**Product**
A six-axis robot arm that hangs from the ceiling of a training cell.

**Who needs it, and why**
- We sell complete cells from a catalogue to technical schools and training labs.
- Students pick and place small parts. The arm hangs so that the table and the view stay clear.

**Performance**
- Reach: 653 mm from the base axis to the wrist centre.
- Payload: 5 kg including the tool, with its centre of mass within 40 mm of the tool flange's centre.
- Every axis turns at 270°/s or more; the base turns at least 150° either way.
- Repeatability: ±0.05 mm.

**Fit and supply**
- The foot takes four M10 bolts on a 160 mm square.
- Include the mounting part that the cell builder welds into a steel frame. It has 450 × 350 mm of room.
- Tool flange: ISO 9409-1-31.5-4-M5.
- Arm mass: 35 kg at most, mounting part excluded.
- A separate cabinet supplies 200 V AC for the motors, 24 V and 5 V; air comes at 3.9 bar.
- At the forearm: eight signal lines of 1 A, and air for two double-acting grippers and one suction tool.
- No cable or hose hangs outside between base and forearm.

**Safety and care**
- Indoor use, IP40.
- Loss of power must not let the arm or its load drop.
- If control fails, the base, shoulder and elbow axes must meet a mechanical end.
- A school technician can re-zero every axis on site with simple gauges.

**Business**
- 500 arms a year.
- A middle-priced industrial product: cost matters, but not at the expense of accuracy.

# The design

## What the stretched arm asks of each joint

The links are 75 mm from J1 to J2, 270 mm from J2 to J3, a 90 mm offset at the elbow, and 295 mm to the wrist centre. Reach is 75 + 270 + √(295² + 90²) = 653 mm. The flange lies 80 mm further out.

I estimate 3.5 kg for the upper arm, 6.3 for the elbow, 3.3 for the forearm and 1.5 for the wrist, drives included. With 5 kg held 40 mm beyond the flange:

- J2: 9.81 × (5×0.70 + 3.5×0.14 + 6.3×0.30 + 3.3×0.47 + 1.5×0.60) = 82 Nm
- J3: 9.81 × (5×0.43 + 6.3×0.035 + 3.3×0.20 + 1.5×0.33) = 35 Nm
- J4 and J5, wrist bent: 9.81 × (5×0.12 + 1.5×0.04) = 6.5 Nm
- J6, load 40 mm to one side: 2 Nm

| Axis | Holding, Nm | Drive rated / peak, Nm | Gear rated / peak, Nm |
|---|---|---|---|
| J1 | none, axis vertical | 72 / 170 | 82 / 178 |
| J2 | 82 | 87 / 200 | 87 / 204 |
| J3 | 35 | 36 / 95 | 44 / 96 |
| J4 | 6.5 | 14 / 42 | 29 / 56 |
| J5 | 6.5 | 10 / 28 | 10 / 30 |
| J6 | 2 | 5.4 / 16 | 5.4 / 18 |

J2's 450 W motor gives 1.43 Nm at 3000 rpm. Seals and bearings take up to 0.13 Nm. That leaves 1.30 × 101 × 0.7 = 92 Nm, so the gear sets the limit.

## Four choices that shape the arm

| Question | Chosen | Rejected, and why |
|---|---|---|
| Reducers | Strain wave gears | Planetary: one arcminute of play at J1 is 0.2 mm at the flange, and gravity doesn't take it up on a vertical axis |
| Cable path | Through hollow motors and gears | Round the gears: in the elbow, 100 mm wide inside, the 87 mm gear carrier leaves 6.5 mm at its sides, where a 9 mm bundle has to wind past |
| J6 motor | In the forearm, with belt and mitre gears | In line behind its gear: 85 mm more wrist gives 49 N × 0.205 m = 10 Nm at J5 before the wrist's own weight |
| Upper arm | One-sided closed box | One-sided open dish: far too soft in twist |

For the last row, take the arm's waist, about 127 mm across and 30 mm deep with 6 mm walls. A closed section has 4A²t/s ≈ 700,000 mm⁴ against twist; the open one has Σbt³/3 ≈ 12,000 mm⁴. Openings over the hubs take back part of that gain. Pillars tie the floor to the deck, and the harness lies on the deck.

## Hollow drives for J1 to J4

Each is a cartridge built on the bench: stator bonded in a turned housing, magnet rotor on a hollow shaft, and a hat-type gear in front. Three sizes serve four joints. J1 and J2 share motor, shaft and housing.

The shaft steps down from the front bearing at 30 mm to 28, 25 and 24 mm, so nothing is pressed over a seal's track. Only inner bearing rings are pressed. One outer ring is bonded and the other floats on a wave spring, so heat can't load the bearings.

Brake and encoder sit at the back under their own screws and come off without opening the gear. J2's brake holds 1.3 × 101 = 131 Nm against 82 Nm. J1 has none, because gravity doesn't turn a vertical axis.

Screws carry torque by friction; dowels only clock the parts. At J2's output, twelve M4 screws of 4.5 kN on a 77 mm circle hold 12 × 4500 × 0.15 × 0.0385 = 312 Nm against the 200 Nm peak, taking friction as 0.15.

## A short wrist with both motors behind it

Two 40 mm servos lie across the forearm. HTD 3M belts run down the outside of the cheeks, one on each side. J5 drives a size 14 gear in one cheek; a 25 × 37 mm bearing steadies the other side. J6's cross shaft lies on the J5 axis and turns the J6 shaft through mitre gears.

The price is coupling: J5 adds a fiftieth of its turn to J6, at most 2.4° at 120°. The controller must subtract it.

## Ends of travel that can be renewed

At J1 a lug on the shoulder meets the tongue of an 8 mm steel plate near 171.5°. A full-speed run bends the tongue, and the plate is replaced.

At J2 and J3 a lug on the gear carrier runs in a groove of the upper arm, between urethane buffers one degree past the limits. J2's peak torque gives 200 / 0.062 = 3.2 kN there. J4 to J6 have no hard ends.

## Wires and hoses that twist

The wires run loose through aluminium tubes of 18 mm bore and are tied on both sides of J1 to J4 at mid travel. Two 4 × 2.5 mm hoses run beside them, held by clips and never by ties. The worst hose twist is at J4: 190° over 0.424 m is 448°/m, against 500°/m specified. The tubes run warm, so the hose is specified for 0.49 MPa at 80 °C.

Lower and upper harnesses part in seven plug pairs under the arm cover. One air line feeds three double valves in the forearm: two for the grippers, one spare. The other runs straight through for suction. Ten user lines reach the tool connector.

## Materials and processes at 500 a year

| Pieces | Material | Process | What it asks of the shape |
|---|---|---|---|
| Base, shoulder, upper arm, elbow, forearm, wrist | A356, T6 | Sand cast, milled | 6 mm general walls, core openings, stock on seats |
| Housings, carriers, turntable, hub, caps | 6061-T6 | Turned, drilled | Related seats in one chucking |
| Shafts, trunnion, tool flange | C45 | Turned; shafts and trunnion ground | Separate steps for each fit |
| Six covers | ABS | Injection moulded | 2.5 mm walls, draft |
| Stop plate, tie pieces | S355 | Laser cut, some bent | Flat blanks |
| Panel and small plates | DC01 | Laser cut | Flat blanks |
| Ceiling plate | S235 | Cut, drilled | Weldable, 400 × 300 × 20 mm |
| Tube guides | PA6 | Injection moulded | Bell mouth |
| Buffers | Urethane rubber | Die cut | 10 mm sheet |

Sand cores make the hollow links without the tools of die casting. Gears, motors, brakes, encoders, bearings, seals, belts and valves are bought.

## Putting it together, and getting back in

1. Build the drives. Press the output dowels into the bare turntable, upper arm, forearm hub and wrist body, so no press force passes through a gear.
2. Bolt J1 into the base; add turntable, shoulder and stop plate.
3. Add the J2 drive and the upper arm, then the elbow with its J3 and J4 drives.
4. Fit hub and forearm, then the wrist: J5 from one side, J6 from the front, the cross shaft from the other side.
5. Fit valves and harnesses, then wrist motors and belts. Zero the axes and close the covers.
6. Hoist the arm to the plate, already welded in. A round and a diamond pin let it fit one way round only. The suction tool and its hose go on last.

For zeroing, gauges lie in matching notches at J1 to J4 and J6; a 3 mm pin locks J5. The instructions have J4's wires checked for twist first, since its notches also meet a full turn out.

## Check against the brief

| Target | Verdict |
|---|---|
| Reach 653 mm | Met: 653 mm |
| Payload 5 kg | Not shown: on estimated masses J2 has only 5 Nm in hand and J3 about 1 Nm. The links have to be weighed and the sums redone before the load test. Above 36 Nm J3's amplifier limit has to be raised, for which its 300 W motor and its gear leave room up to 44 Nm; above 87 Nm J2 needs a larger gear |
| 270°/s on every axis | To be tested; J2, the slowest, is rated 300°/s, which needs 5050 rpm |
| Base ±150° | Met: ±170° |
| Repeatability ±0.05 mm | To be tested |
| Mass 35 kg | To be weighed; 28 kg expected |
| Mounting room, bolt square, ISO flange | Met: 400 × 300 mm plate, 160 mm square, 31.5 mm circle |
| Supply from the cabinet | Met: 200 V motors, 24 V brakes and valves, 5 V encoders |
| Air at 3.9 bar | To be tested with warm, twisted hoses |
| Signals and tool air | Met: ten lines, six switched outlets, one direct; for suction that one needs an ejector outside the robot |
| Nothing hanging outside from base to forearm | Met; the tool's own hose starts at the forearm |
| IP40 | To be tested; 0.5 mm gaps at J1 to J3, but 2 mm at J4, where the gear has to close the elbow |
| No drop without power | Not yet met: J2 to J6 have brakes, still to be tested, and J1 can be pushed round, but a part held by suction falls once the vacuum is lost. The ejector, a bought unit to be supplied with the arm but not in the model yet, therefore needs an air valve that stays open without current, a non-return valve that holds the vacuum if the air fails too, and a release valve that stays shut without current; how long a part then hangs has to be tested. Grippers stay closed without current, because their double valves keep their position, but each needs a spring or a holding valve in case the air fails |
| Mechanical ends | Fitted on J1 to J3; full-speed stops to be tested |
| Re-zeroing on site | Every axis has its 3 mm notches or pin holes; the gauges still have to be drawn, and tried by a technician |
| Middle price, 500 a year | Not costed; the castings and bought units have to be priced at 500 a year before release |

A weak spot I accept: a hard stop costs a plate or buffers. The gear ratings stay open until the supplier confirms them; a gear rated below its joint's load has to be replaced by a larger one. The first castings should be X-rayed at their heavy places.

One I don't accept: a lost software limit could overtwist the wires at J4, which bring 200 V and the earth to the forearm. So the cabinet must get a monitor, which the design doesn't include so far. Separate from the motion control, it reads J4's encoder. When J4 passes its limit, or the reading stops, it cuts the power to motors and brakes alike, so that the brakes close. The cabinet costs more for it. How much further the wires can safely twist has to be tested before release, against how far J4 runs on while it brakes.

design.py (build123d, millimetres) builds the pieces and their assembly, and ends with product, the parts list, where each made piece names the folder of its shop programs. Its other words: bodies: what moves as one, the first standing still; joins: how the copies of a body hold; joints: a tree, each at 0 in the pose drawn; couples: gears, screws, belts and cables; order: each copy with the way it comes from, and how far; show: about six seconds of the product at work; stands: false if it is held, hung or bolted down; mounted: what a wall, door or bench holds; yearly: how many are made in a year; spec: the ratings, loads, sizes and flows of such a product; drives: what moves each axis; tools: tool points with their payload; harnesses: wires and cables with their ends, holds and runs, cut to length. Part 1 of 4:

FILE: design.py
"""Six-axis robot arm of 653 mm reach and 5 kg payload, hung from a ceiling plate.

Each link is drawn as on the upright robot: x forward or along the link, y along the hinges, z up.
The upper arm is on the +y side; the round motor covers are on the -y side.
"""

import math
from bisect import bisect
from collections import defaultdict
from dataclasses import dataclass
from functools import cache
from itertools import accumulate

from build123d import *


X, Y, Z, ORIGIN = Vector(1, 0, 0), Vector(0, 1, 0), Vector(0, 0, 1), Vector(0, 0, 0)
PITCH = {2: 0.4, 3: 0.5, 4: 0.7, 5: 0.8, 6: 1, 8: 1.25, 10: 1.5, 12: 1}  # ISO 261 coarse; M12 is fine
CLEAR = {2: 2.4, 3: 3.4, 4: 4.5, 5: 5.5, 6: 6.6, 8: 9}  # ISO 273 medium
CAP_HEAD = {2: (3.8, 1.5), 3: (5.5, 2.5), 4: (7, 3), 5: (8.5, 4), 6: (10, 5), 8: (13, 6), 10: (16, 8)}  # ISO 4762: head, key
BUTTON_HEAD = {3: (5.7, 1.65, 2), 4: (7.6, 2.2, 2.5)}  # ISO 7380: head, height, key
BEARINGS = {"6806": (30, 33.8, 42, 7), "6805": (25, 28.8, 37, 7), "686": (6, 8.2, 13, 5)}  # with non-contact seals: bore, inner ring, outside, width
WAVE_SPRINGS = {"6805": (32.5, 36.5, 1.5, 2.8, 60), "686": (10.4, 12.7, 1, 1.7, 15)}  # bore, outside, fitted and free height, newtons
PLUGS = {"Micro-Fit 2x2": (6.9, 6.9, 6), "JST XA 6": (17.3, 6.4, 5),  # width, thickness, depth of the socket; these two bear 250 V
         "JST PHD 12": (13.8, 5, 5), "JST PH 6": (13.8, 4.5, 5), "JST PH 2": (5.8, 4.5, 5), "JST ZH 3": (6, 3.4, 5)}
SLIP, FINE, TIGHT, LEAD_IN = 0.06, 0.03, 0.03, 0.5  # play of a pilot and of a close one, and grip of a press fit, on the diameter; chamfer of a seat
CENTRED = 0.01  # play of the fine-bored seat that centres a gear in its carrier
DOWELS, PIN_GRIP, PIN_PLAY = {3: 10, 4: 10, 5: 12}, 0.02, 0.03  # ISO 2338: length by diameter; each is pressed into one piece and slips into the other
WALL, COVER_WALL, SHEET = 6, 2.5, 1.5  # castings, mouldings, sheet pieces


@dataclass(frozen=True, eq=False)
class Holes:
    """Like holes, drilled at spots against the way out. kind: plain, tapped or reamed. head: a counterbore's diameter and depth."""

    spots: list
    out: Vector
    d: float
    depth: float
    kind: str = "plain"
    through: bool = False
    head: tuple = None

    @property
    def drill(self):
        return round({"tapped": self.d - PITCH.get(self.d, 0) + 0.01, "reamed": self.d - 0.2}.get(self.kind, self.d), 1)

    @property
    def drilled(self):
        """How deep the drill cuts its full diameter."""
        return self.depth + (0.5 if self.through else {"tapped": 3 * PITCH.get(self.d, 0), "reamed": 1}.get(self.kind, 0))


@dataclass(frozen=True, eq=False)
class Bore:
    """A stepped bore in the face at a point. Each step: diameter, depth from the face, and "seat" if it fits something."""

    at: Vector
    out: Vector
    steps: list


@dataclass(frozen=True, eq=False)
class Notch:
    """A round-bottomed notch in the rim of a face, open toward away. At its joint's mastering angle a gauge lies in it and in its mate across the seam."""

    at: Vector
    out: Vector
    away: Vector
    depth: float = 4
    width: float = 3


def circle_of(angles, diameter, centre=ORIGIN, axis=Z, first=0):
    """Points on a pitch circle, from a count or a list of angles. They run from x to y about z, x to z about y, and y to z about x."""
    u, v = (X, Y) if axis.Z else (X, Z) if axis.Y else (Y, Z)
    angles = [first + 360 * k / angles for k in range(angles)] if isinstance(angles, int) else angles
    return [Vector(centre) + (u * math.cos(math.radians(a)) + v * math.sin(math.radians(a))) * (diameter / 2) for a in angles]


def pin_seats(spots, out, d, through=False):
    """The holes that dowels are pressed into, to half their length."""
    return Holes(spots, out, d - PIN_GRIP, DOWELS[d] / 2, "reamed", through)


def pin_holes(spots, out, d, through=0, play=PIN_PLAY):
    """The holes that slip over dowels. through: the thickness of a wall that they pass."""
    return Holes(spots, out, d + play, through or DOWELS[d] / 2 + 0.5, "reamed", bool(through))


def rim_notch(centre, out, away, radius):
    return Notch(centre + away * radius, out, away)


# ---------------------------------------------------------------- axes

J1_SEAM, J2_AT, ARM_LENGTH = 203, Vector(75, 0, 335), 270
J4_SEAM, J4_OFFSET, FOREARM_LENGTH, WRIST_LENGTH = 108, 90, 187, 80
J3_AT, J4_AT, J5_AT = X * ARM_LENGTH, Z * J4_OFFSET, X * FOREARM_LENGTH
GAP = 1  # on each side of the J1 and J4 seams
DUST_GAP = 0.5  # at the lip inside the J1 seam, and between a barrel and the upper arm: IP40 keeps a 1 mm wire out
POSE = {"J1": 71, "J2": 32, "J3": -2, "J4": 180, "J5": 30, "J6": 0}
TRAVEL = {"J1": (-170, 170), "J2": (-190, 45), "J3": (-29, 256), "J4": (-190, 190), "J5": (-120, 120), "J6": (-360, 360)}
MASTERING = {"J1": 0, "J2": -90, "J3": 180, "J4": 0, "J5": 0, "J6": 0}  # here each joint's two notches line up, and J5's two pin holes
OVERTRAVEL = 1  # degrees from a software limit to its stop

# ---------------------------------------------------------------- the drives of J1 to J4

# Toward its output end a rotor shaft steps down: front bearing, seal, wave generator, seal. Nothing is pressed over a seal's track.
SHAFT_BORE, FRONT_JOURNAL, SEAL_TRACK, WAVE_BORE, SHAFT_END = 21, 30, 28, 25, 24
SHAFT_COLLAR, MAGNET_SEAT, JOURNAL = 32.5, 28, 25
FRONT_SEAT, JOURNAL_SEAT, WAVE_SEAT, HUB_SEAT = FRONT_JOURNAL + 0.006, JOURNAL + 0.006, WAVE_BORE + TIGHT, SHAFT_END - FINE  # k5, k5, p6 and f6, ground
SHAFT_FLAT, BEARING_W = 11.4, BEARINGS["6805"][3]
# Only the inner rings of a fast shaft are pressed. One outer ring is bonded against its shoulder; the other floats on a wave spring.
BONDED, FLOATING = ({name: size[2] + play for name, size in BEARINGS.items()} for play in (0.02, 0.01))
SEAL_D, CARRIER_SEAL_D, SEAL_W, CORD, FINE_CORD = 32, 35, 4, 1.5, 1
CORD_GROOVES = {CORD: (2.1, 1.2), FINE_CORD: (1.4, 0.8)}  # for O-rings: width, depth
CARRIER_FLOOR, CARRIER_SPIGOT, CARRIER_FLANGE, HOUSING_FLANGE, HOUSING_END = 8, 13, 6, 7, 11
GEAR_SEAT_H, RING_DOWEL, RING_PLAY = 10, 14, 0.1  # the carrier's seat centres the gear by its outer ring; the dowel only clocks it
FRONT_BEARING = -SEAL_W - 1 - BEARING_W
STATOR_FRONT, MAGNET_SHORT = -CARRIER_FLOOR - HOUSING_FLANGE, 5  # the magnets end short of the windings
BRAKE_D, BRAKE_L, BRAKE_FLAT, ENCODER_L, ENCODER_FLAT, BRAKE_CIRCLE = 54, 16, 21.5, 12, 20, 44
BRAKE_SCREWS, ENCODER_SCREWS, STACK_PILOT = (80, 200, 320), (60, 180, 300), (SEAL_D, 2)  # brake and encoder each have their own screws and a pilot
STATOR_PLUG, BRAKE_SOCKET, ENCODER_SOCKET, SOCKET_H = "Micro-Fit 2x2", (120, 23.5), (240, 21), 6  # sockets: angle, radius
ENCODER_PLUG = "JST PHD 12"  # the bus comes in on one row and goes on from the other
CODE_HUB, CODE_SCREW_Z = 31, -4.7  # the code disc's set screw bears on a flat of the shaft, and is reached through the side of the case
CODE_THREAD = Holes([Vector(0, -CODE_HUB / 2, CODE_SCREW_Z)], -Y, 3, CODE_HUB / 2 - SHAFT_FLAT, "tapped", True)
TUBE_D, TUBE_BORE, TUBE_EDGE, TUBE_PROUD = 20, 18, 0.3, 0.5
# A bell-mouthed guide caps each end of a guard tube; the one in the encoder also keeps the tube off the rotor shaft.
GUIDE_D, GUIDE_L, GUIDE_SEAT, GUIDE_NECK, GUIDE_FLARE, GUIDE_BORE, GUIDE_SOCKET = 27, 3.5, 1.5, 25, 3, TUBE_BORE - 0.4, (TUBE_D + 0.3, 2.5)
GUIDE_POCKET, GUIDE_PLATE_T, GUIDE_HUB, GUIDE_ARM = GUIDE_D + 0.1, 3, 33, 9
POST_X, POST_SPAN, POST_FLATS, POST_THREAD = 11, 58, 5.5, 6  # two hexagon spacers on the motor housing carry the guide plate and the tie bracket
POST_H = BRAKE_L + ENCODER_L + GUIDE_L - GUIDE_SEAT
TIE_POSTS = {"J4": 40, "turntable": 100}  # further spacers, which give the wires length to twist in
PIN_ANGLE, FLANGE_PINS = 15, (90, 180)  # the dowels on a gear's two bolt circles, and those of a drive's flange
EARTH_ANGLE, EARTH_R, TERMINAL_T, TOOTHED_WASHER = 200, 32, 0.8, 0.4  # the earth screw on a motor housing's back; a ring terminal; DIN 6798


@dataclass(frozen=True)
class Drive:
    """A hollow servo motor and a hat-type strain wave gear in one cartridge. z runs toward the output, from the gear's back face."""

    size: int
    gear_d: float
    gear_circle: float
    ring_h: float
    output_d: float
    output_circle: float
    width: float
    wave_d: float
    o_ring: float
    screw: int
    screws: int
    stator_d: float
    stator_bore: float  # the rear bearing passes through it
    stator_l: float
    socket_r: float
    flange_d: float
    flange_circle: float
    flange_z: float
    flange_screw: int
    flange_pin: int
    tube_end: float
    lug_w: float = 0

    cup_d = property(lambda s: s.gear_d + 7)
    floor = property(lambda s: STATOR_FRONT - s.stator_l)
    back = property(lambda s: s.floor - HOUSING_END)
    tail = property(lambda s: s.back - BRAKE_L - ENCODER_L)
    shaft_tail = property(lambda s: s.tail + 2 * GUIDE_SEAT)
    wave_z = property(lambda s: s.width - 18)
    tube_l = property(lambda s: s.width + s.tube_end - s.tail + 2 * TUBE_PROUD)
    top = property(lambda s: s.flange_z + CARRIER_FLANGE)
    lug_circle = property(lambda s: (s.gear_d + 1 + s.flange_d) / 2)


SIZE_25 = Drive(25, gear_d=110, gear_circle=102, ring_h=24, output_d=85, output_circle=77, width=34, wave_d=61, o_ring=66, screw=4, screws=12,
                stator_d=76, stator_bore=44, stator_l=48, socket_r=32,
                flange_d=136, flange_circle=127, flange_z=19, flange_screw=4, flange_pin=5, tube_end=13, lug_w=24)
SIZE_20 = Drive(20, gear_d=90, gear_circle=84, ring_h=20, output_d=70, output_circle=62, width=29, wave_d=49, o_ring=53, screw=3, screws=12,
                stator_d=68, stator_bore=40, stator_l=42, socket_r=28,
                flange_d=115, flange_circle=106, flange_z=14, flange_screw=4, flange_pin=5, tube_end=13, lug_w=19)
SIZE_17 = Drive(17, gear_d=80, gear_circle=74, ring_h=19, output_d=60, output_circle=54, width=26.5, wave_d=42, o_ring=45, screw=3, screws=8,
                stator_d=60, stator_bore=38, stator_l=34, socket_r=26,
                flange_d=101, flange_circle=94, flange_z=30.5, flange_screw=3, flange_pin=3, tube_end=11)
DRIVES = (SIZE_25, SIZE_20, SIZE_17)
STOP_H = 15  # the gear carriers of J2 and J3 have a stop lug, cut from the solid on the drive's x axis


def gear_spots(s, z):
    return circle_of(s.screws, s.gear_circle, Z * z)


def flange_spots(s, place, lift=0, angles=None):
    """The screws of a drive's flange, or other places on their circle, in the link that holds it."""
    return [(place * Pos(p)).position for p in circle_of(angles or s.screws, s.flange_circle, Z * (s.flange_z + lift), first=180 / s.screws)]


def post_spots(z):
    return [Vector(POST_X, side * POST_SPAN / 2, z) for side in (1, -1)]


def ring_pin(s, z):
    return circle_of([PIN_ANGLE], s.gear_circle, Z * z)


def output_pin(s, face):
    """The seat in a link for the dowel that slips into a gear's output, so that no pressing force goes through the gear. face: the place of the output's face."""
    return pin_seats([(face * Pos(p)).position for p in circle_of([PIN_ANGLE], s.output_circle)], -face.z_axis.direction, s.screw)


def seat_holes(s, place):
    """The threads and dowel holes in a casting that take a drive's flange."""
    out, long = place.z_axis.direction, s.flange_screw == 4
    return [Holes(flange_spots(s, place), out, s.flange_screw, 13 if long else 7, "tapped", long), pin_holes(flange_spots(s, place, angles=FLANGE_PINS), out, s.flange_pin)]


def carrier_section(s, lug=0):
    """Half sections are lists of (diameter, z), with a chamfer as the third number."""
    top, gear, spigot, seat = s.top + lug, s.gear_d + CENTRED, s.stator_d + TIGHT, BONDED["6806"]
    return [(CARRIER_SEAL_D, 0, LEAD_IN), (gear, 0), (gear, GEAR_SEAT_H), (s.gear_d + 1, GEAR_SEAT_H + 1.5), (s.gear_d + 1, top, LEAD_IN), (s.flange_d - SLIP, top, LEAD_IN),
            (s.flange_d - SLIP, s.flange_z, LEAD_IN), (s.cup_d, s.flange_z), (s.cup_d, -CARRIER_FLOOR, 1), (spigot, -CARRIER_FLOOR),
            (spigot, -CARRIER_SPIGOT, LEAD_IN), (seat, -CARRIER_SPIGOT, LEAD_IN), (seat, FRONT_BEARING + BEARING_W), (CARRIER_SEAL_D, FRONT_BEARING + BEARING_W)]


def carrier_holes(s):
    """For the gear's screws and dowel, and for the flange's."""
    return [Holes(gear_spots(s, -CARRIER_FLOOR), -Z, CLEAR[s.screw], CARRIER_FLOOR, through=True),
            Holes(ring_pin(s, -CARRIER_FLOOR), -Z, 3 - PIN_GRIP, CARRIER_FLOOR, "reamed", True),
            Holes(flange_spots(s, Location(), CARRIER_FLANGE), Z, CLEAR[s.flange_screw], CARRIER_FLANGE, through=True),
            Holes(flange_spots(s, Location(), CARRIER_FLANGE, FLANGE_PINS), Z, s.flange_pin - PIN_GRIP, CARRIER_FLANGE, "reamed", True)]


def housing_section(s):
    outside, seat, pocket = max(s.stator_d + 6, 70), FLOATING["6805"], s.floor - BEARING_W - WAVE_SPRINGS["6805"][2]
    return [(s.stator_d, -CARRIER_FLOOR, LEAD_IN), (s.gear_d + 3, -CARRIER_FLOOR, LEAD_IN), (s.gear_d + 3, STATOR_FRONT, LEAD_IN), (outside, STATOR_FRONT),
            (outside, s.back, 1), (STACK_PILOT[0], s.back, LEAD_IN), (STACK_PILOT[0], pocket), (seat, pocket), (seat, s.floor, LEAD_IN), (s.stator_d, s.floor)]


def housing_holes(s):
    """In the flange: for the gear's screws and dowel. In the back: for the brake, the spacers and the earth screw."""
    earth = [Holes(circle_of([EARTH_ANGLE], 2 * EARTH_R, Z * s.back), -Z, 3, 6, "tapped")] * (s is not SIZE_17)  # J4 shares the elbow's earth with J3
    return [Holes(gear_spots(s, -CARRIER_FLOOR), Z, s.screw, HOUSING_FLANGE, "tapped", True), pin_holes(ring_pin(s, -CARRIER_FLOOR), Z, 3, HOUSING_FLANGE, RING_PLAY),
            Holes(circle_of(BRAKE_SCREWS, BRAKE_CIRCLE, Z * s.back), -Z, 3, 7, "tapped"), Holes(post_spots(s.back), -Z, 3, POST_THREAD + 1, "tapped"), *earth]


def housing_notch(s):
    """The opening for the stator's socket: inner edge, width, depth, corner radius."""
    return s.socket_r - PLUGS[STATOR_PLUG][1] / 2 - 1.5, 20, HOUSING_END + 0.5, 3.5


def shaft_section(s):
    end, cam, bearing, magnets = s.width + SEAL_W + 0.5, s.width - 2, FRONT_BEARING + BEARING_W, STATOR_FRONT - MAGNET_SHORT
    return [(SHAFT_BORE, end), (SHAFT_END, end, LEAD_IN), (SHAFT_END, cam + 1), (WAVE_SEAT, cam), (WAVE_SEAT, s.wave_z), (SEAL_TRACK, s.wave_z, LEAD_IN), (SEAL_TRACK, bearing),
            (FRONT_SEAT, bearing, LEAD_IN), (FRONT_SEAT, FRONT_BEARING), (SHAFT_COLLAR, FRONT_BEARING, 0.3), (SHAFT_COLLAR, magnets, 0.3), (MAGNET_SEAT - SLIP, magnets),
            (MAGNET_SEAT - SLIP, s.floor, 0.3), (JOURNAL_SEAT, s.floor), (JOURNAL_SEAT, s.back), (HUB_SEAT, s.back - 1),
            (HUB_SEAT, s.shaft_tail, LEAD_IN), (SHAFT_BORE, s.shaft_tail)]


def tube_section(s):
    return [(*corner, TUBE_EDGE) for corner in ring(TUBE_BORE, TUBE_D, 0, s.tube_l)]


def guide_pocket(z):
    """The corners of a half section from a guard tube's seat out to the face at z."""
    return [(TUBE_SEAT, z - GUIDE_SEAT, LEAD_IN), (GUIDE_POCKET, z - GUIDE_SEAT), (GUIDE_POCKET, z, 0.3)]


def brake_outside(bore):
    """The outside of a brake, from the motor housing's back face, z = 0, downward: its pilot in front, and the seat of the encoder's behind."""
    d, high = STACK_PILOT
    return [(bore, high), (d - FINE, high, LEAD_IN), (d - FINE, 0), (BRAKE_D, 0, LEAD_IN), (BRAKE_D, -BRAKE_L, LEAD_IN), (d, -BRAKE_L, LEAD_IN),
            (d, high + 0.5 - BRAKE_L), (bore, high + 0.5 - BRAKE_L)]


TUBE_SEAT, SEAL_SEAT = TUBE_D + SLIP, SEAL_W + 1
SPACER = brake_outside(28)  # stands where J1 has no brake
BRAKE_BOLTS = Holes(circle_of(BRAKE_SCREWS, BRAKE_CIRCLE, Z * -BRAKE_L), -Z, CLEAR[3], BRAKE_L, through=True, head=(6, 6))
ENCODER_THREADS = Holes(circle_of(ENCODER_SCREWS, BRAKE_CIRCLE, Z * -BRAKE_L), -Z, 3, 8.5, "tapped")
ENCODER_BOLTS = Holes(circle_of(ENCODER_SCREWS, BRAKE_CIRCLE, Z * -ENCODER_L), -Z, CLEAR[3], ENCODER_L, through=True, head=(6, 3.2))
TIE_FOOT, TIE_FACE, TIE_H, TIE_ROOT, TIE_WAIST, TIE_HEAD, TIE_NECK = 4.5, -4.8, 19, 14, 6, (10, 3), 11  # the bent tie bracket
BRIDGE_SPAN, BRIDGE_L, BRIDGE_AT = 26, 20, 12  # the flat tie bridge
BUNDLE, HOSE, HOSE_BORE = 9, 4, 2.5  # room for the wires at their ties; all hoses have the bore of the M5 fittings
CLIP_ANGLE, HOSE_CLIP = 150, (16, 13, 5)  # an ear of the guide plate takes a twin hose clip: length, width, height
CLIP_EAR = circle_of([CLIP_ANGLE], BRAKE_D)[0]
CLIP_SEATS = [Vector(8.5, side * 2.8, HOSE_CLIP[2] / 2) for side in (1, -1)]
EAR_THREAD = Holes([Vector(CLIP_EAR.X, -CLIP_EAR.Y, GUIDE_PLATE_T)], Z, 3, GUIDE_PLATE_T, "tapped", True)  # the plate lies face down on its drive


def frame(at, out, across=None):
    """The place of a piece whose z points out, and whose x points across."""
    return Location(Plane(origin=at, x_dir=across or (Y if abs(out.X) > 0.99 else X - out * out.X), z_dir=out))


# ---------------------------------------------------------------- ceiling plate and base

PLATE_X, PLATE_Y, PLATE_T = (-300, 100), (-100, 200), 20
FOOT, FOOT_T, FOOT_R, BOLT_SQUARE, BOLT_SEAT = 200, 19, 24, 160, 17
FOOT_DRAFT = 2  # the foot tapers both ways from the parting
RELIEF_W, RELIEF_H = 90, 4
BARREL_R, FLARE_R, FLARE_Z, BASE_TOP = 99, 107, (150, 191), J1_SEAM - GAP
LIP_D, LIP_Z = 207, J1_SEAM + GAP - DUST_GAP  # closes the J1 seam from within
FOOT_OPENING, FOOT_LIP, DECK_Z, DECK_HUB, DECK_RECESS = 170, 14, (176, 183), (146, 166), 4
BOX_X, BOX_W, BOX_Z, WINDOW_W, WINDOW_Z = -112, 126, (10, 163), 104, (30, 152)  # the connector box, inside the sweep of the elbow's tail
# The J1 stop is a steel plate on a pad over the connector box, inside the sweep of the upper arm. The shoulder's lug meets its tongue 1.5 degrees past
# either limit. It bears the drive's peak torque without a set; the 89 J of a run at full speed bend it by 23 degrees, and it is renewed
STOP_X, STOP_T, STOP_W, STOP_Z = -109, 8, 88, (162, 191)  # its seat, thickness and width; the ledge that it stands on, and the top of its ears
TONGUE_W, TONGUE_Z, STOP_SCREWS = 16, (183, 212), (30, 178)  # the tongue's root and tip; y and z of the screws
SEAT_CUTTER, SEAT_CENTRE = 84, (92, 108)  # the bolt seats are faced from the side
CORNERS = [(1, 1), (-1, 1), (-1, -1), (1, -1)]
TURNTABLE_D, TURNTABLE_T, TURNTABLE_CIRCLE, TURNTABLE_PILOT = 170, 10, 156, 100
J1_OUTPUT = J1_SEAM + GAP - TURNTABLE_T
J1_DRIVE = frame(Z * (J1_OUTPUT - SIZE_25.width), Z, X)

FOOT_HOLES = Holes([Vector(i, j, 0) * (BOLT_SQUARE / 2) for i, j in CORNERS], -Z, 12, FOOT_T + 2, through=True)
FOOT_PINS = Holes([Vector(88, 56, 0), Vector(-56, -88, 0)], -Z, 6.03, 9, "reamed")  # they fit one way round only
PLATE_THREADS = Holes(FOOT_HOLES.spots, Z, 10, PLATE_T, "tapped", True)
PIN_SUNK = 8
PLATE_PINS = Holes(FOOT_PINS.spots, Z, 5.98, PIN_SUNK - 1, "reamed")
FOOT_BORE = Bore(Z * RELIEF_H, -Z, [(FOOT_OPENING, FOOT_LIP - RELIEF_H + 1)])
FOOT_COVER_D = 188
FOOT_COVER_THREADS = Holes(circle_of(4, 179, Z * RELIEF_H), -Z, 3, 6, "tapped")
DECK_BORE = Bore(Z * DECK_Z[1], Z, [(SIZE_25.flange_d, DECK_RECESS, "seat"), (SIZE_25.cup_d + 1, DECK_Z[1] - DECK_HUB[1] + 1)])
J1_SEAT_HOLES = seat_holes(SIZE_25, J1_DRIVE)
DECK_ACCESS = Holes(circle_of(6, TURNTABLE_CIRCLE, Z * DECK_Z[1], first=POSE["J1"]), Z, 12, 20, through=True)
DECK_TOOLING = Holes(circle_of(6, 154, Z * DECK_Z[1], first=POSE["J1"] - 30), Z, CLEAR[6], DECK_Z[1] - DECK_Z[0] + 1, through=True)
STOP_THREADS = Holes([Vector(STOP_X, side * STOP_SCREWS[0], STOP_SCREWS[1]) for side in (-1, 1)], -X, 8, 14, "tapped")

PANEL_T, PANEL_W, PANEL_Z = 3, 124, (19, 161)  # the connector panel and all on it
PANEL_THREADS = Holes([Vector(BOX_X, y, z) for y in (-57, 57) for z in (27, 90, 153)], -X, 3, 7, "tapped")
ROUND_SOCKETS = {"Motor connector": (Vector(BOX_X, 22, 57), 36, 46, 36), "User connector": (Vector(BOX_X, -27, 57), 24, 34, 26)}  # place, shell, flange, screws
AIR_INLETS = {4: Vector(BOX_X, -37, 90), 6: Vector(BOX_X, -8, 90)}
EARTH_AT, EARTH_NUT = Vector(BOX_X, 36, 92), 3.2
BOARD_AT, BOARD_SIZE, BOARD_HOLES, BOARD_T, STANDOFF = Vector(BOX_X, -29, 127), (42, 44), (34, 36), 1.6, (4.2, 8)
BOARD_SOCKETS = {"J1": (-1, -14), "J2": (0, -3), "J3": (-10, 10), "J4": (0, 10), "J5": (10, 10)}  # controller, encoder bus, cells
CELLS_AT, CELL_D, CELL_L, CELL_PITCH, CELL_UP, CLIP_SCREWS = Vector(BOX_X, 25, 127), 14.5, 50, 15.5, 14, 30

TURNTABLE = [*guide_pocket(TURNTABLE_T + 3), (TURNTABLE_PILOT - SLIP, TURNTABLE_T + 3, LEAD_IN), (TURNTABLE_PILOT - SLIP, TURNTABLE_T), (TURNTABLE_D, TURNTABLE_T, LEAD_IN),
             (TURNTABLE_D, 1, LEAD_IN), (96, 1), (96, -2, LEAD_IN), (SIZE_25.output_d + SLIP, -2, LEAD_IN), (SIZE_25.output_d + SLIP, 0), (SEAL_D, 0, LEAD_IN),
             (SEAL_D, SEAL_SEAT), (TUBE_SEAT, SEAL_SEAT)]
TURNTABLE_BOLTS = Holes(circle_of(SIZE_25.screws, SIZE_25.output_circle, Z * (TURNTABLE_T + 3)), Z, CLEAR[4], TURNTABLE_T + 3, through=True)
TURNTABLE_RIM = Holes(circle_of(6, TURNTABLE_CIRCLE, Z * TURNTABLE_T), Z, CLEAR[6], TURNTABLE_T - 1, through=True)
TURNTABLE_TIE = Holes(post_spots(TURNTABLE_T + 3), Z, 3, POST_THREAD + 1, "tapped")
TURNTABLE_PINS = [pin_seats(circle_of([30], TURNTABLE_CIRCLE, Z * TURNTABLE_T), Z, 4), output_pin(SIZE_25, Location())]

# ---------------------------------------------------------------- shoulder

# Rows of a lofted body: station along it, its two edges in the middle plane, its two sides, and how full the section is (2 is an ellipse).
NECK = [(180, -107, 107, -107, 107, 2), (220, -107, 107, -107, 107, 2), (236, -107, 105, -107, 86, 2), (247, -106, 104, -106, 71, 2.1),
        (258, -94, 104, -97, 64, 2.3), (272, -79, 104, -88, 62, 2.5), (295, -56, 104, -78, 61, 2.7), (330, -26, 104, -70, 60, 2.7),
        (355, 3, 104, -64, 57, 2.7), (378, 40, 104, -54, 50, 2.7)]
NECK_PLANE = Plane(ORIGIN, x_dir=Z, z_dir=Y)
J2_BARREL, J2_BLEND, J2_ROOM = [(66.5, -135), (75, 0), (70, 105)], 16, [(60.5, -135), (69, 0), (64, 105)]  # crowned: (radius, y)
BARREL_END, SEAT_WALL, COVER_LIP = 70, 46, 11
J2_COVER_Y, J2_COVER_D, J2_COVER_CIRCLE, J2_OPENING, J2_FACED = -102, 140, 126, 114, (154, 168)
SHOULDER_FLOOR = (J1_SEAM + GAP, J1_SEAM + GAP + 10)
LUG = [(98, 196), (121, 196), (121, 216), (98, 238)]  # the J1 stop lug from the side
LUG_W = 16
POCKET_ANGLE, POCKET_Z, POCKET_FLOOR, POCKET_SIZE, POCKET_BACK, POCKET_PITCH = 251, 232, 99, (70, 28), 88, 21
POCKET_OUT = circle_of([POCKET_ANGLE], 2)[0]
POCKET_AT = POCKET_OUT * POCKET_FLOOR + Z * POCKET_Z
POCKET_THREADS = Holes([POCKET_AT + POCKET_OUT.cross(Z) * k * POCKET_PITCH for k in (-1, 0, 1)], POCKET_OUT, 6, POCKET_FLOOR - POCKET_BACK, "tapped", True)
SKIRT_DIMPLE = Holes(circle_of([267], 2 * FLARE_R, Z * 212), circle_of([267], 2)[0], 3, 1.5)
OUTPUT_Y = 74
J2_STOP_ANGLE, J3_STOP_ANGLE = 180 - sum(TRAVEL["J2"]) / 2, sum(TRAVEL["J3"]) / 2 - 90
J2_DRIVE = frame(J2_AT + Y * (OUTPUT_Y - SIZE_25.width), Y, circle_of([J2_STOP_ANGLE], 2, axis=Y)[0])


def drive_bore(s, at, out):
    return Bore(at, out, [(s.flange_d, 11, "seat"), (s.cup_d + 1, BARREL_END - SEAT_WALL + 1)])


SHOULDER_PILOT = Bore(Z * SHOULDER_FLOOR[0], -Z, [(TURNTABLE_PILOT, 11, "seat")])
SHOULDER_THREADS = Holes(circle_of(6, TURNTABLE_CIRCLE, Z * SHOULDER_FLOOR[0]), -Z, 6, 10, "tapped", True)
SHOULDER_PIN = pin_holes([p + Z * J1_OUTPUT for p in TURNTABLE_PINS[0].spots], -Z, 4)
J2_BORE = drive_bore(SIZE_25, J2_AT + Y * BARREL_END, Y)
J2_SEAT_HOLES = seat_holes(SIZE_25, J2_DRIVE)
J2_COVER_THREADS = Holes(circle_of(6, J2_COVER_CIRCLE, J2_AT + Y * J2_COVER_Y, Y, 30), -Y, 3, 6.5, "tapped")
COVER_H, COVER_CROWN, COVER_EDGE, COVER_SEAT = 7, 2, 5, 2.5  # round covers; the seat is under the screw heads of all covers

# ---------------------------------------------------------------- upper arm

ARM_ENDS, ARM_WAIST, ARM_BACK = (86, 70), 330, 2500  # radii of the two ends and the two hollow edges
ARM_Y, ARM_RIM, ARM_COVER_H, ARM_EDGE, ARM_COVER_EDGE = 76, 106, 20, 8, 14
ARM_FLOOR, ARM_DECK = ARM_Y + WALL, ARM_RIM - WALL  # a cored box; the harness lies on its deck, under the cover
COLLAR_Y, HUB_Y = BARREL_END + DUST_GAP, OUTPUT_Y + SIZE_25.tube_end
ARM_HUBS = [(ORIGIN, SIZE_25, 147), (J3_AT, SIZE_20, 126)]  # axis, drive, collar
ARM_PADS, ARM_WINDOWS = (140, 132), [(-49, 69, 98), (203, 311, 82)]  # thick floors over the grooves; openings over the hubs: from x, to x, width
BRIDGES_X, PILLAR_D, BRIDGE_PILLAR_D, ARM_BOSS_W = (76, 196), 19, 12, 13
# The stop lug of each carrier runs in a groove, and meets a urethane buffer at either end. A web of the casting parts the two buffers
GROOVE_W, GROOVE_Y, GROOVE_WEB, BUFFER_W, BUFFER_T = 14, COLLAR_Y + 10, 10, 12, 10
LUG_SWING = {SIZE_25: (J2_STOP_ANGLE + TRAVEL["J2"][0] - OVERTRAVEL, J2_STOP_ANGLE + TRAVEL["J2"][1] + OVERTRAVEL),
             SIZE_20: (J3_STOP_ANGLE + 90 - TRAVEL["J3"][1] - OVERTRAVEL, J3_STOP_ANGLE + 90 - TRAVEL["J3"][0] + OVERTRAVEL)}
BUFFER_ARC = {s: (360 - end + start) / 2 - math.degrees((GROOVE_WEB + GROOVE_W) / s.lug_circle) for s, (start, end) in LUG_SWING.items()}
STOP_GROOVES = [(at, s.lug_circle, LUG_SWING[s][0] - BUFFER_ARC[s], LUG_SWING[s][1] + BUFFER_ARC[s]) for at, s, _ in ARM_HUBS]
ARM_BORES = [Bore(at + Y * COLLAR_Y, -Y, [(s.output_d + SLIP, OUTPUT_Y - COLLAR_Y, "seat"), (SEAL_D, OUTPUT_Y + SEAL_SEAT - COLLAR_Y, "seat"), (TUBE_SEAT, 20, "seat")])
             for at, s, _ in ARM_HUBS]
ARM_GUIDE_SEATS = [Bore(at + Y * HUB_Y, Y, [(GUIDE_POCKET, GUIDE_SEAT, "seat")]) for at, _, _ in ARM_HUBS]
ARM_BOLTS = [Holes(circle_of(s.screws, s.output_circle, at + Y * OUTPUT_Y, Y), -Y, CLEAR[s.screw], HUB_Y - OUTPUT_Y, through=True) for at, s, _ in ARM_HUBS]
ARM_PINS = [output_pin(s, frame(at + Y * OUTPUT_Y, Y)) for at, s, _ in ARM_HUBS]
BRIDGE_THREADS = Holes([Vector(x, ARM_RIM, side * BRIDGE_SPAN / 2) for x in BRIDGES_X for side in (-1, 1)], Y, 3, 6, "tapped")
ARM_EARTHS = [Holes([Vector(x, ARM_RIM, 45)], Y, 3, WALL, "tapped", True) for x in (92, 180)]  # one for each harness
UNION_L, UNION_D, UNION_LUG, UNION_FOOT = 32, 9.6, (7, 8.5), 3  # the hose unions; place of the lug's hole, and its thickness
UNION_AT = Vector(-UNION_LUG[0], -UNION_LUG[1], UNION_D / 2 + 0.2)
UNION_THREADS = Holes([Vector(ARM_LENGTH / 2 + side * UNION_LUG[0], ARM_RIM, -41) for side in (-1, 1)], Y, 3, WALL, "tapped", True)
ARM_TOOLING = Holes([p for (at, s, _), angles in zip(ARM_HUBS, ([-70, 70], [105, 255])) for p in circle_of(angles, s.lug_circle, at + Y * (GROOVE_Y + 6), Y)],
                    -Y, CLEAR[6], ARM_RIM - GROOVE_Y - 6, through=True)  # through pillars and sunk at both ends, they hold the casting on the mill
ARM_TOOLING_SINKS = Holes([Vector(p.X, ARM_RIM, p.Z) for p in ARM_TOOLING.spots], Y, 13, 5)
ARM_COVER_THREADS = Holes([*circle_of([100, 180, 260], 2 * ARM_ENDS[0] - 23, Y * ARM_RIM, Y), *circle_of([-80, 0, 80], 2 * ARM_ENDS[1] - 23, J3_AT + Y * ARM_RIM, Y),
                           *(Vector(ARM_LENGTH / 2, ARM_RIM, z) for z in (46.5, -63.5))], Y, 4, 9, "tapped")

# ---------------------------------------------------------------- elbow

ELBOW = [(150, 34, 146, -56, 56, 2.4), (108, 34, 146, -56, 56, 2.4), (97, 33, 146, -56, 56, 2.5), (84, 20, 146, -56, 56, 2.9),
         (66, 0, 146, -56, 56, 3.2), (40, -16, 146, -56, 56, 3.4), (0, -14, 146, -56, 56, 3.4), (-45, 20, 144, -52, 52, 3.3), (-80, 46, 139, -46, 46, 3.2),
         (-102, 57, 134, -41, 41, 3), (-114, 66, 128, -34, 34, 3), (-121, 76, 119, -24, 24, 2.8), (-124, 88, 107, -11, 11, 2.4)]
ELBOW_PLANE = Plane(ORIGIN, x_dir=X, z_dir=-Y)
J3_BARREL, J3_BLEND, J3_ROOM = [(62, -110), (66, 0), (62, 95)], 14, [(56, -110), (60, 0), (56, 95)]
J3_COVER_Y, J3_COVER_D, J3_COVER_CIRCLE, J3_OPENING = -97, 126, 114, 102
NOSE_X, J4_OUTPUT = J4_SEAM - GAP, 92
NOSE_BAND = 109, 11  # the round band behind the J4 seam: diameter, width
TAIL_X = -76  # the seam of the tail cover, behind which the J4 plugs lie
J3_DRIVE = frame(Y * (OUTPUT_Y - SIZE_20.width), Y, circle_of([J3_STOP_ANGLE], 2, axis=Y)[0])
J4_DRIVE = frame(J4_AT + X * (J4_OUTPUT - SIZE_17.width), X, Vector(0, 1, 1))
J3_BORE, J4_BORE = drive_bore(SIZE_20, Y * BARREL_END, Y), drive_bore(SIZE_17, J4_AT + X * NOSE_X, X)
J3_SEAT_HOLES, J4_SEAT_HOLES = seat_holes(SIZE_20, J3_DRIVE), seat_holes(SIZE_17, J4_DRIVE)
J3_COVER_THREADS = Holes(circle_of(6, J3_COVER_CIRCLE, Y * J3_COVER_Y, Y, 30), -Y, 3, 6.5, "tapped")
TAIL_THREADS = Holes([Vector(TAIL_X, 0, 130.5), Vector(TAIL_X, 0, 52.5)], -X, 3, 7, "tapped")

# ---------------------------------------------------------------- forearm

# Outlines seen from the side: y, x of the back edge, half height there, half height half way along, radius round the wrist.
SIDE_Y, FORK_Y = 41, 33.5
FOREARM = [(0, GAP, 56, 55.5, 46), (22, GAP, 53.5, 54.3, 45.4), (SIDE_Y, GAP, 45.5, 51, 44.5)]
FOREARM_COVER = [FOREARM[-1], (48, 1.4, 40, 48.5, 43.5), (54, 1.8, 29, 43, 40.5), (57, 2, 15, 33, 33)]
FOREARM_COVER_ROOM = [(SIDE_Y - 1, 3.5, 43, 48.6, 42.1), (46.8, 3.9, 37.8, 46.3, 41.2), (52, 4.3, 27.7, 41.4, 38.8), (54.5, 4.5, 14.6, 32.5, 32.5)]
PAD_X, PAD_R, PAD_Y, PAD_BACK = 43, (27, 22), 64, (3, 6)  # the raised pad of each cover: centre, radii at root and top, height, back edge
BELTS, BELT_PITCH, PULLEY_TEETH = {"J5": 351, "J6": 243}, 3, 20  # stock lengths of HTD 3M belts, ISO 13050
BELT_SPAN = {joint: (length - BELT_PITCH * PULLEY_TEETH) / 2 for joint, length in BELTS.items()}
MOTOR_OUT, MOTOR_Z = {"J5": -Y, "J6": Y}, 19
MOTOR_AT = {joint: J5_AT - X * math.sqrt(BELT_SPAN[joint] ** 2 - MOTOR_Z**2) + out * SIDE_Y - Z * out.Y * MOTOR_Z for joint, out in MOTOR_OUT.items()}
WEB_X, THROAT_X, THROAT_PAD, THROAT_HOLE = 9, 125, (64, 84), 60
ROOM_X, ROOM_W, ROOM_Z = (WEB_X + 1.5, 118), 70, (-48, 45)
SIDE_WINDOWS = [(18, 66, -38, 41), (74, 120, -42, 41)]  # x and z
BACK_FACE_D = 64
HUB_L = J4_SEAM + GAP - J4_OUTPUT
FOREARM_PILOT, FOREARM_CIRCLE, FOREARM_PIN = 42, 50, ([195], 59)  # the bolts' heads pass through the throat
FOREARM_HUB = [(GUIDE_D + 2, HUB_L + 3, LEAD_IN), (FOREARM_PILOT - SLIP, HUB_L + 3, LEAD_IN), (FOREARM_PILOT - SLIP, HUB_L), (66, HUB_L, LEAD_IN), (66, -2, LEAD_IN),
               (SIZE_17.output_d + SLIP, -2, LEAD_IN), (SIZE_17.output_d + SLIP, 0), (SEAL_D, 0, LEAD_IN), (SEAL_D, SEAL_SEAT), (TUBE_SEAT, SEAL_SEAT),
               *guide_pocket(SIZE_17.tube_end), (GUIDE_D + 2, SIZE_17.tube_end)]
HUB_BOLTS = Holes(circle_of(SIZE_17.screws, SIZE_17.output_circle, Z * HUB_L), Z, CLEAR[3], HUB_L, through=True, head=(6, 4))
HUB_THREADS = Holes(circle_of(8, FOREARM_CIRCLE, Z * HUB_L, first=22.5), Z, 4, 9.2, "tapped")
HUB_PINS = [pin_seats(circle_of(*FOREARM_PIN, Z * HUB_L), Z, 3), output_pin(SIZE_17, Location())]
FOREARM_BORE = Bore(X * GAP, -X, [(FOREARM_PILOT, 11, "seat")])
FOREARM_BOLTS = Holes(circle_of(8, FOREARM_CIRCLE, X * GAP, X, 22.5), -X, CLEAR[4], WEB_X - GAP, through=True)
FOREARM_PIN_HOLE = pin_holes(circle_of(*FOREARM_PIN, X * GAP, X), -X, 3, WEB_X - GAP)
# The wires beyond J4 are tied to the waist of a bent anchor. Its foot lies between two of the forearm's bolt heads, which keep it from turning
ANCHOR_W, ANCHOR_H, ANCHOR_HOLE = 11, 30, 12
ANCHOR_THREAD = Holes([Vector(GAP, 0, -26)], -X, 4, WEB_X - GAP, "tapped", True)
FOREARM_EARTH = Holes([Vector(70, -SIDE_Y, -25)], -Y, 3, SIDE_Y - ROOM_W / 2, "tapped", True)
THROAT_THREADS = Holes([Vector(THROAT_X, 0, z) for z in (-36, 36)], X, 3, THROAT_X - ROOM_X[1], "tapped", True)
J5_GEAR_D, CAP_PILOT, CAP_T, CAP_RIM = 70, 55, 3, 6
CAP_CIRCLES, CAP_ANGLES = (76, 62), (45, 90, 135, 225, 270, 315)  # input cap and bearing cap: no screw stands under a belt
CHEEK_BORES = [Bore(J5_AT + out * SIDE_Y, out, [(d + FINE, 9, "seat")]) for out, d in ((-Y, J5_GEAR_D), (Y, CAP_PILOT))]
CAP_THREADS = [Holes(circle_of(CAP_ANGLES, d, J5_AT + out * SIDE_Y, Y), out, 3, SIDE_Y - FORK_Y, "tapped", True) for out, d in zip((-Y, Y), CAP_CIRCLES)]
COVER_SPOTS = [(126, 43), (126, -43), (227, 0), (11, -37)]
SIDE_COVER_THREADS = [Holes([Vector(x, 0, z) + out * SIDE_Y for x, z in COVER_SPOTS], out, 3, 9, "tapped") for out in (-Y, Y)]

SERVO_W, SERVO_PILOT, SERVO_CIRCLE, SERVO_L, SERVO_SOCKETS = 40, 30, 46, {"J5": 101, "J6": 85}, (-52, -64)  # 40 mm frame
SERVO_PLUGS = ("JST XA 6", "JST PH 6")  # windings with brake; encoder
MOTOR_PLATE = [(-32, 14), (-20, 20), (20, 20), (20, -10), (32, -15), (32, -24.5), (22, -24.5), (18, -20), (-20, -20), (-32, -14)]
MOTOR_PLATE_T, MOTOR_SLOTS, SLOT_TRAVEL = 3, [(-27.5, 10), (-27.5, -10), (27.5, -20)], 1.6
MOTOR_THREADS = {j: Holes([(frame(at, MOTOR_OUT[j]) * Pos(p)).position for p in MOTOR_SLOTS], MOTOR_OUT[j], 3, 7, "tapped") for j, at in MOTOR_AT.items()}
SPINDLE, SPINDLE_SEAT, SPINDLE_FLAT = 6, 6.003, 2.5  # all shafts of the wrist, ground to k5
SLIP_BORE, PRESS_BORE = SPINDLE + 0.03, SPINDLE - 0.012  # of the hubs on them
PULLEY_D, PULLEY_FLANGE, PULLEY_L, PULLEY_Y = 18.3, (21.5, 0.8), 8.4, 44.8
TOOTH_GAP = 1.2, 0.95, 0.3  # for HTD 3M belts, ISO 13050: depth, radius of the groove, radius of the tips
BELT_W, BELT_T = 6, 1.2
PULLEY = [(0, 0), (PULLEY_FLANGE[0], 0), (PULLEY_FLANGE[0], PULLEY_FLANGE[1]), (PULLEY_D, PULLEY_FLANGE[1]), (PULLEY_D, PULLEY_L, 0.3), (0, PULLEY_L)]
# A pulley's D-shaped bore takes the torque from its shaft's flat. A sunk screw in the shaft's end clamps it to the collar; should that work loose, the flat still drives.
PULLEY_WELL, END_WASHER, SPINDLE_COLLAR = (10, 2.5), (9, 0.8), 7.8  # diameter and depth; diameter and thickness
PULLEY_END = PULLEY_Y + PULLEY_L
SPINDLE_TIP = PULLEY_END - PULLEY_WELL[1] - 0.3
END_THREAD, SERVO_END_THREAD = (Holes([Z * z], Z, 3, 6, "tapped") for z in (SPINDLE_TIP, SPINDLE_TIP - SIDE_Y))

MANIFOLD_AT, MANIFOLD_TOP, MANIFOLD_SEAT, MANIFOLD_BOTTOM = 89.5, 55.5, 50, 40  # the manifold's inside
MANIFOLD_FLANGE, MANIFOLD_BODY, MANIFOLD_R, MANIFOLD_PLAY = (60, 68), (53, 53), 4, 0.6
VALVE_X, VALVE_SIZE, VALVE_SCREWS, VALVE_SOCKET = (87, 98, 109), (10, 50, 14), 19, 10
INLET_X, DIRECT_Y, CONNECTOR_Y, PORT_Y, VENT_Y, GALLERY_Z = 71, 15, -17, 6, 12, 46.5
VENT_Z = 43.2  # the valves exhaust into the forearm, under its roof
MANIFOLD_FRONT = MANIFOLD_AT + MANIFOLD_BODY[0] / 2
MANIFOLD_THREADS = Holes([Vector(MANIFOLD_AT + 23 * i, 30.5 * j, MANIFOLD_SEAT) for i, j in CORNERS], Z, 3, 7, "tapped")
MANIFOLD_BOLTS = Holes([Vector(p.X, p.Y, MANIFOLD_TOP) for p in MANIFOLD_THREADS.spots], Z, CLEAR[3], MANIFOLD_TOP - MANIFOLD_SEAT, through=True)
OUTLETS = Holes([*(Vector(x, y, MANIFOLD_TOP) for x in VALVE_X for y in (-PORT_Y, PORT_Y)), Vector(INLET_X, DIRECT_Y, MANIFOLD_TOP)], Z, 5, 6.5, "tapped")
INLETS = Holes([Vector(INLET_X, y, MANIFOLD_BOTTOM) for y in (0, DIRECT_Y)], -Z, 5, 5, "tapped")
VALVE_THREADS = Holes([Vector(x, y, MANIFOLD_BOTTOM) for x in VALVE_X for y in (-VALVE_SCREWS, VALVE_SCREWS)], -Z, 2, 7, "tapped")
CONNECTOR_THREAD = Holes([Vector(INLET_X, CONNECTOR_Y, MANIFOLD_TOP)], Z, 12, MANIFOLD_TOP - MANIFOLD_BOTTOM, "tapped", True)
GALLERY_PLUG = Holes([Vector(MANIFOLD_FRONT, 0, GALLERY_Z)], X, 5, 6.5, "tapped")

AIR_WAYS = [Holes([Vector(x, y, MANIFOLD_BOTTOM) for x in VALVE_X for y in (-PORT_Y, PORT_Y)] + INLETS.spots[1:], -Z, 2.5, 10),
            Holes([Vector(x, y, MANIFOLD_BOTTOM) for x in VALVE_X for y in (-VENT_Y, 0, VENT_Y)], -Z, 2, GALLERY_Z - MANIFOLD_BOTTOM),
            Holes([Vector(MANIFOLD_FRONT, y, VENT_Z) for y in (-VENT_Y, VENT_Y)], X, 3.5, MANIFOLD_FRONT - VALVE_X[0] + 2),
            Holes(GALLERY_PLUG.spots, X, 4.2, MANIFOLD_FRONT - INLET_X - 1)]

# ---------------------------------------------------------------- wrist and tool

WRIST_HUB_D, WRIST_Y, WRIST_BARREL_D, WRIST_FACE = 80, 32, 62, 52
# J5 has a size 14 hat-type gear of full length. Its output face, the end of its outer ring and its back lie so far from the wrist centre
J5_OUTPUT, J5_RING, J5_BACK = 14.5, 21.5, 38
J5_OUTPUT_D, J5_WAVE_D, J5_GEAR_CIRCLE, J5_OUTPUT_CIRCLE, J5_SCREWS, J5_PIN_ANGLE = 50, 34, 64, 44, 8, 202.5
TRUNNION_Y, CHAMBER_D, TRUNNION_D, TRUNNION_CIRCLE = 24, 33, 51, 44
J6_GEAR_D, J6_GEAR_X, J6_GEAR_CIRCLE, J6_OUTPUT_X, J6_OUTPUT_D = 56, (39, 70), 48, 71, 38  # a size 14 gear with the long cup; its rigid ring is sunk in the barrel
SLEEVE_D, SLEEVE_X, SLEEVE_FLANGE, SLEEVE_CIRCLE = 22, 32, (35, 3), 29  # carries the J6 shaft, whose mitre gear passes its bore
WRIST_O_RINGS, SPINDLE_SEAL = {"J5": 37, "J6": 39, "trunnion": CHAMBER_D}, 11  # bores of the O-rings; outside of the shaft seals
MITRE_TEETH, MITRE_MODULE, MITRE_FACE, MITRE_BACK, MITRE_HUB, MITRE_BACKLASH = 20, 1, 4, 20, 16, 0.1
MITRE_THREAD = Holes([Vector(MITRE_HUB / 2, 0, 14.2)], X, 3, 5.5, "tapped", True)
J6_BEARINGS, CROSS_BEARINGS, J5_BEARINGS, SUPPORT_BEARING = (MITRE_BACK, 33), (MITRE_BACK, 38), (23, 38), 34.5  # from the wrist centre
WRIST_BORES = [Bore(-Y * WRIST_Y, -Y, [(J5_GEAR_D + 2, WRIST_Y - J5_RING + 1), (J5_OUTPUT_D + FINE, WRIST_Y - J5_OUTPUT, "seat"), (CHAMBER_D, WRIST_Y + TRUNNION_Y, "seat")]),
               Bore(Y * WRIST_Y, Y, [(TRUNNION_D + 1, WRIST_Y - TRUNNION_Y), (CHAMBER_D + 2 * CORD_GROOVES[FINE_CORD][0], WRIST_Y - TRUNNION_Y + CORD_GROOVES[FINE_CORD][1])]),
               Bore(X * WRIST_FACE, X, [(J6_GEAR_D + FINE, WRIST_FACE - J6_GEAR_X[0], "seat"), (SLEEVE_FLANGE[0] + 1, WRIST_FACE - SLEEVE_X), (SLEEVE_D, 41, "seat")])]
WRIST_BOLTS = Holes(circle_of(J5_SCREWS, J5_OUTPUT_CIRCLE, -Y * J5_OUTPUT, Y)[1:], -Y, CLEAR[3], 14, through=True)  # the eighth would cross the J6 shaft
WRIST_WELLS = [Bore(Vector(p.X, TRUNNION_Y, p.Z), Y, [(6, TRUNNION_Y + J5_OUTPUT - WRIST_BOLTS.depth)]) for p in WRIST_BOLTS.spots]
WRIST_PIN = pin_seats(circle_of([J5_PIN_ANGLE], J5_OUTPUT_CIRCLE, -Y * J5_OUTPUT, Y), -Y, 3)
TRUNNION_THREADS = Holes(circle_of(4, TRUNNION_CIRCLE, Y * TRUNNION_Y, Y, -22.5), Y, 3, 7, "tapped")
J6_THREADS = Holes(circle_of(CAP_ANGLES, J6_GEAR_CIRCLE, X * J6_GEAR_X[0], X), X, 3, 8.5, "tapped")
SLEEVE_THREADS = Holes(circle_of(3, SLEEVE_CIRCLE, X * SLEEVE_X, X), X, 3, 6, "tapped")

# The turned pieces of the wrist have their z from the wrist centre outward.
CAP_TOP, SPINDLE_BEARING_W = SIDE_Y + CAP_T, BEARINGS["686"][3]
COLLAR_L = PULLEY_Y - CROSS_BEARINGS[1] - SPINDLE_BEARING_W


def spindle_bore(bearings, proud=0):
    """From within: the seats of the bonded bearing, the shaft seal, the wave spring and the floating bearing."""
    (inner, outer), bonded, floating = bearings, BONDED["686"], FLOATING["686"]
    shoulder, spring = inner + SPINDLE_BEARING_W, outer - WAVE_SPRINGS["686"][2]
    return [(bonded, inner, 0.3), (bonded, shoulder), (SPINDLE_SEAL, shoulder), (SPINDLE_SEAL, shoulder + 0.5), (9.5, shoulder + 0.5), (9.5, spring - SEAL_SEAT),
            (SPINDLE_SEAL, spring - SEAL_SEAT), (SPINDLE_SEAL, spring, 0.2), (floating, spring), (floating, outer + SPINDLE_BEARING_W + proud, 0.3)]


TRUNNION = [(JOURNAL_SEAT, 43, LEAD_IN), (JOURNAL_SEAT, SUPPORT_BEARING), (28, SUPPORT_BEARING), (28, TRUNNION_Y + 4), (TRUNNION_D, TRUNNION_Y + 4, LEAD_IN),
            (TRUNNION_D, TRUNNION_Y, LEAD_IN), (CHAMBER_D - SLIP, TRUNNION_Y), (CHAMBER_D - SLIP, MITRE_BACK, LEAD_IN), *spindle_bore(CROSS_BEARINGS)]
TRUNNION_BOLTS = Holes(circle_of(4, TRUNNION_CIRCLE, Z * TRUNNION_Y, first=22.5), -Z, CLEAR[3], 4, through=True)
SLEEVE_TOP, SLEEVE_END = SLEEVE_X + SLEEVE_FLANGE[1], J6_BEARINGS[1] + SPINDLE_BEARING_W
SLEEVE = [(20, SLEEVE_END, LEAD_IN), (20, SLEEVE_TOP), (SLEEVE_FLANGE[0], SLEEVE_TOP, 0.3), (SLEEVE_FLANGE[0], SLEEVE_X, 0.3), (SLEEVE_D - FINE, SLEEVE_X),
          (SLEEVE_D - FINE, MITRE_BACK, LEAD_IN), *spindle_bore(J6_BEARINGS)]
SLEEVE_BOLTS = Holes(circle_of(3, SLEEVE_CIRCLE, Z * SLEEVE_TOP), Z, CLEAR[3], SLEEVE_FLANGE[1], through=True)
FLOATING_END = SUPPORT_BEARING + BEARING_W + 0.5  # only the J5 gear locates the wrist along its axis
INPUT_CAP_D, BEARING_CAP_D = (d + CAP_RIM for d in CAP_CIRCLES)
BEARING_CAP = [(SEAL_D, CAP_TOP, LEAD_IN), (BEARING_CAP_D, CAP_TOP, LEAD_IN), (BEARING_CAP_D, SIDE_Y), (CAP_PILOT, SIDE_Y), (CAP_PILOT, FORK_Y + 0.5, LEAD_IN),
               (FLOATING["6805"], FORK_Y + 0.5, LEAD_IN), (FLOATING["6805"], FLOATING_END), (SEAL_D, FLOATING_END)]
INPUT_CAP = [(INPUT_CAP_D, CAP_TOP, LEAD_IN), (INPUT_CAP_D, SIDE_Y), (J5_GEAR_D - 0.5, SIDE_Y), (J5_GEAR_D - 0.5, J5_BACK, LEAD_IN), (J5_WAVE_D - FINE, J5_BACK),
             (J5_WAVE_D - FINE, J5_BACK - 2.5, LEAD_IN), (22, J5_BACK - 2.5), (22, J5_BEARINGS[0], LEAD_IN), *spindle_bore(J5_BEARINGS, 1)]
CAP_NOTCH = 41.5, 14, CAP_T + 0.5  # for the boss of the cover's end screw: centre, diameter, depth
INPUT_CAP_BOLTS, BEARING_CAP_BOLTS = (Holes(circle_of(CAP_ANGLES, d, Z * CAP_TOP), Z, CLEAR[3], CAP_T, through=True) for d in CAP_CIRCLES)
CAP_GEAR_BOLTS = Holes(circle_of(J5_SCREWS, J5_GEAR_CIRCLE, Z * CAP_TOP, first=22.5), Z, CLEAR[3], CAP_TOP - J5_BACK, through=True, head=(6, 2.4))


def spindle_section(start, bearings, end):
    """A collar lies on the outer bearing; a gear's hub lies on the inner one."""
    seat, collar = SPINDLE_SEAT, bearings[1] + SPINDLE_BEARING_W
    return [(0, start), (seat, start, 0.4), (seat, collar), (SPINDLE_COLLAR, collar), (SPINDLE_COLLAR, collar + COLLAR_L), (seat, collar + COLLAR_L),
            (seat, end, 0.4), (0, end)]


PULLEY_FLAT, MITRE_FLAT, WAVE_FLAT = (PULLEY_Y, SPINDLE_TIP), (17, 8), (41, 52)  # each flat from its shoulder to the shaft's end
J5_SHAFT_END, J6_WAVE = 12.5, (SLEEVE_END + COLLAR_L, WAVE_FLAT[1] - 1)
J5_SHAFT = spindle_section(J5_SHAFT_END, J5_BEARINGS, SPINDLE_TIP)
CROSS_SHAFT = spindle_section(MITRE_FLAT[1], CROSS_BEARINGS, SPINDLE_TIP)
J6_SHAFT = spindle_section(MITRE_FLAT[1], J6_BEARINGS, WAVE_FLAT[1])

# ISO 9409-1-31.5-4-M5: 40 h8 pilot, 20 H7 recess, four M5 and a 5 H7 pin hole on a 31.5 circle.
FLANGE_D, FLANGE_RECESS, FLANGE_CIRCLE, FLANGE_T = 40, 20, 31.5, WRIST_LENGTH - J6_OUTPUT_X
TOOL_FLANGE = [(12, WRIST_LENGTH - 5), (FLANGE_RECESS, WRIST_LENGTH - 5), (FLANGE_RECESS, WRIST_LENGTH, LEAD_IN), (FLANGE_D - 0.02, WRIST_LENGTH, LEAD_IN),
               (FLANGE_D - 0.02, J6_OUTPUT_X, LEAD_IN), (18 - SLIP, J6_OUTPUT_X), (18 - SLIP, J6_OUTPUT_X - 2, LEAD_IN), (12, J6_OUTPUT_X - 2)]
FLANGE_THREADS = Holes(circle_of(4, FLANGE_CIRCLE, Z * WRIST_LENGTH, first=45), Z, 5, FLANGE_T, "tapped", True)
FLANGE_PIN = Holes(circle_of(1, FLANGE_CIRCLE, Z * WRIST_LENGTH), Z, 5.02, FLANGE_T, "reamed", True)
FLANGE_ANGLES = [75, 105, 165, 195, 255, 285]
FLANGE_BOLTS = Holes(circle_of(FLANGE_ANGLES, 30, Z * WRIST_LENGTH), Z, CLEAR[3], FLANGE_T, through=True, head=(6, 4))
TOOL_D, TOOL_T, STEM_D, STEM_END, CUP_END = 48, 10, 16, 114, 132
SUCTION_TOOL = [(0, WRIST_LENGTH - 3), (FLANGE_RECESS - SLIP, WRIST_LENGTH - 3, LEAD_IN), (FLANGE_RECESS - SLIP, WRIST_LENGTH), (TOOL_D, WRIST_LENGTH, LEAD_IN),
                (TOOL_D, WRIST_LENGTH + TOOL_T, 1.5), (STEM_D, WRIST_LENGTH + TOOL_T), (STEM_D, STEM_END, 1), (0, STEM_END)]
TOOL_BOLTS = Holes(FLANGE_THREADS.spots, -Z, CLEAR[5], TOOL_T, through=True)
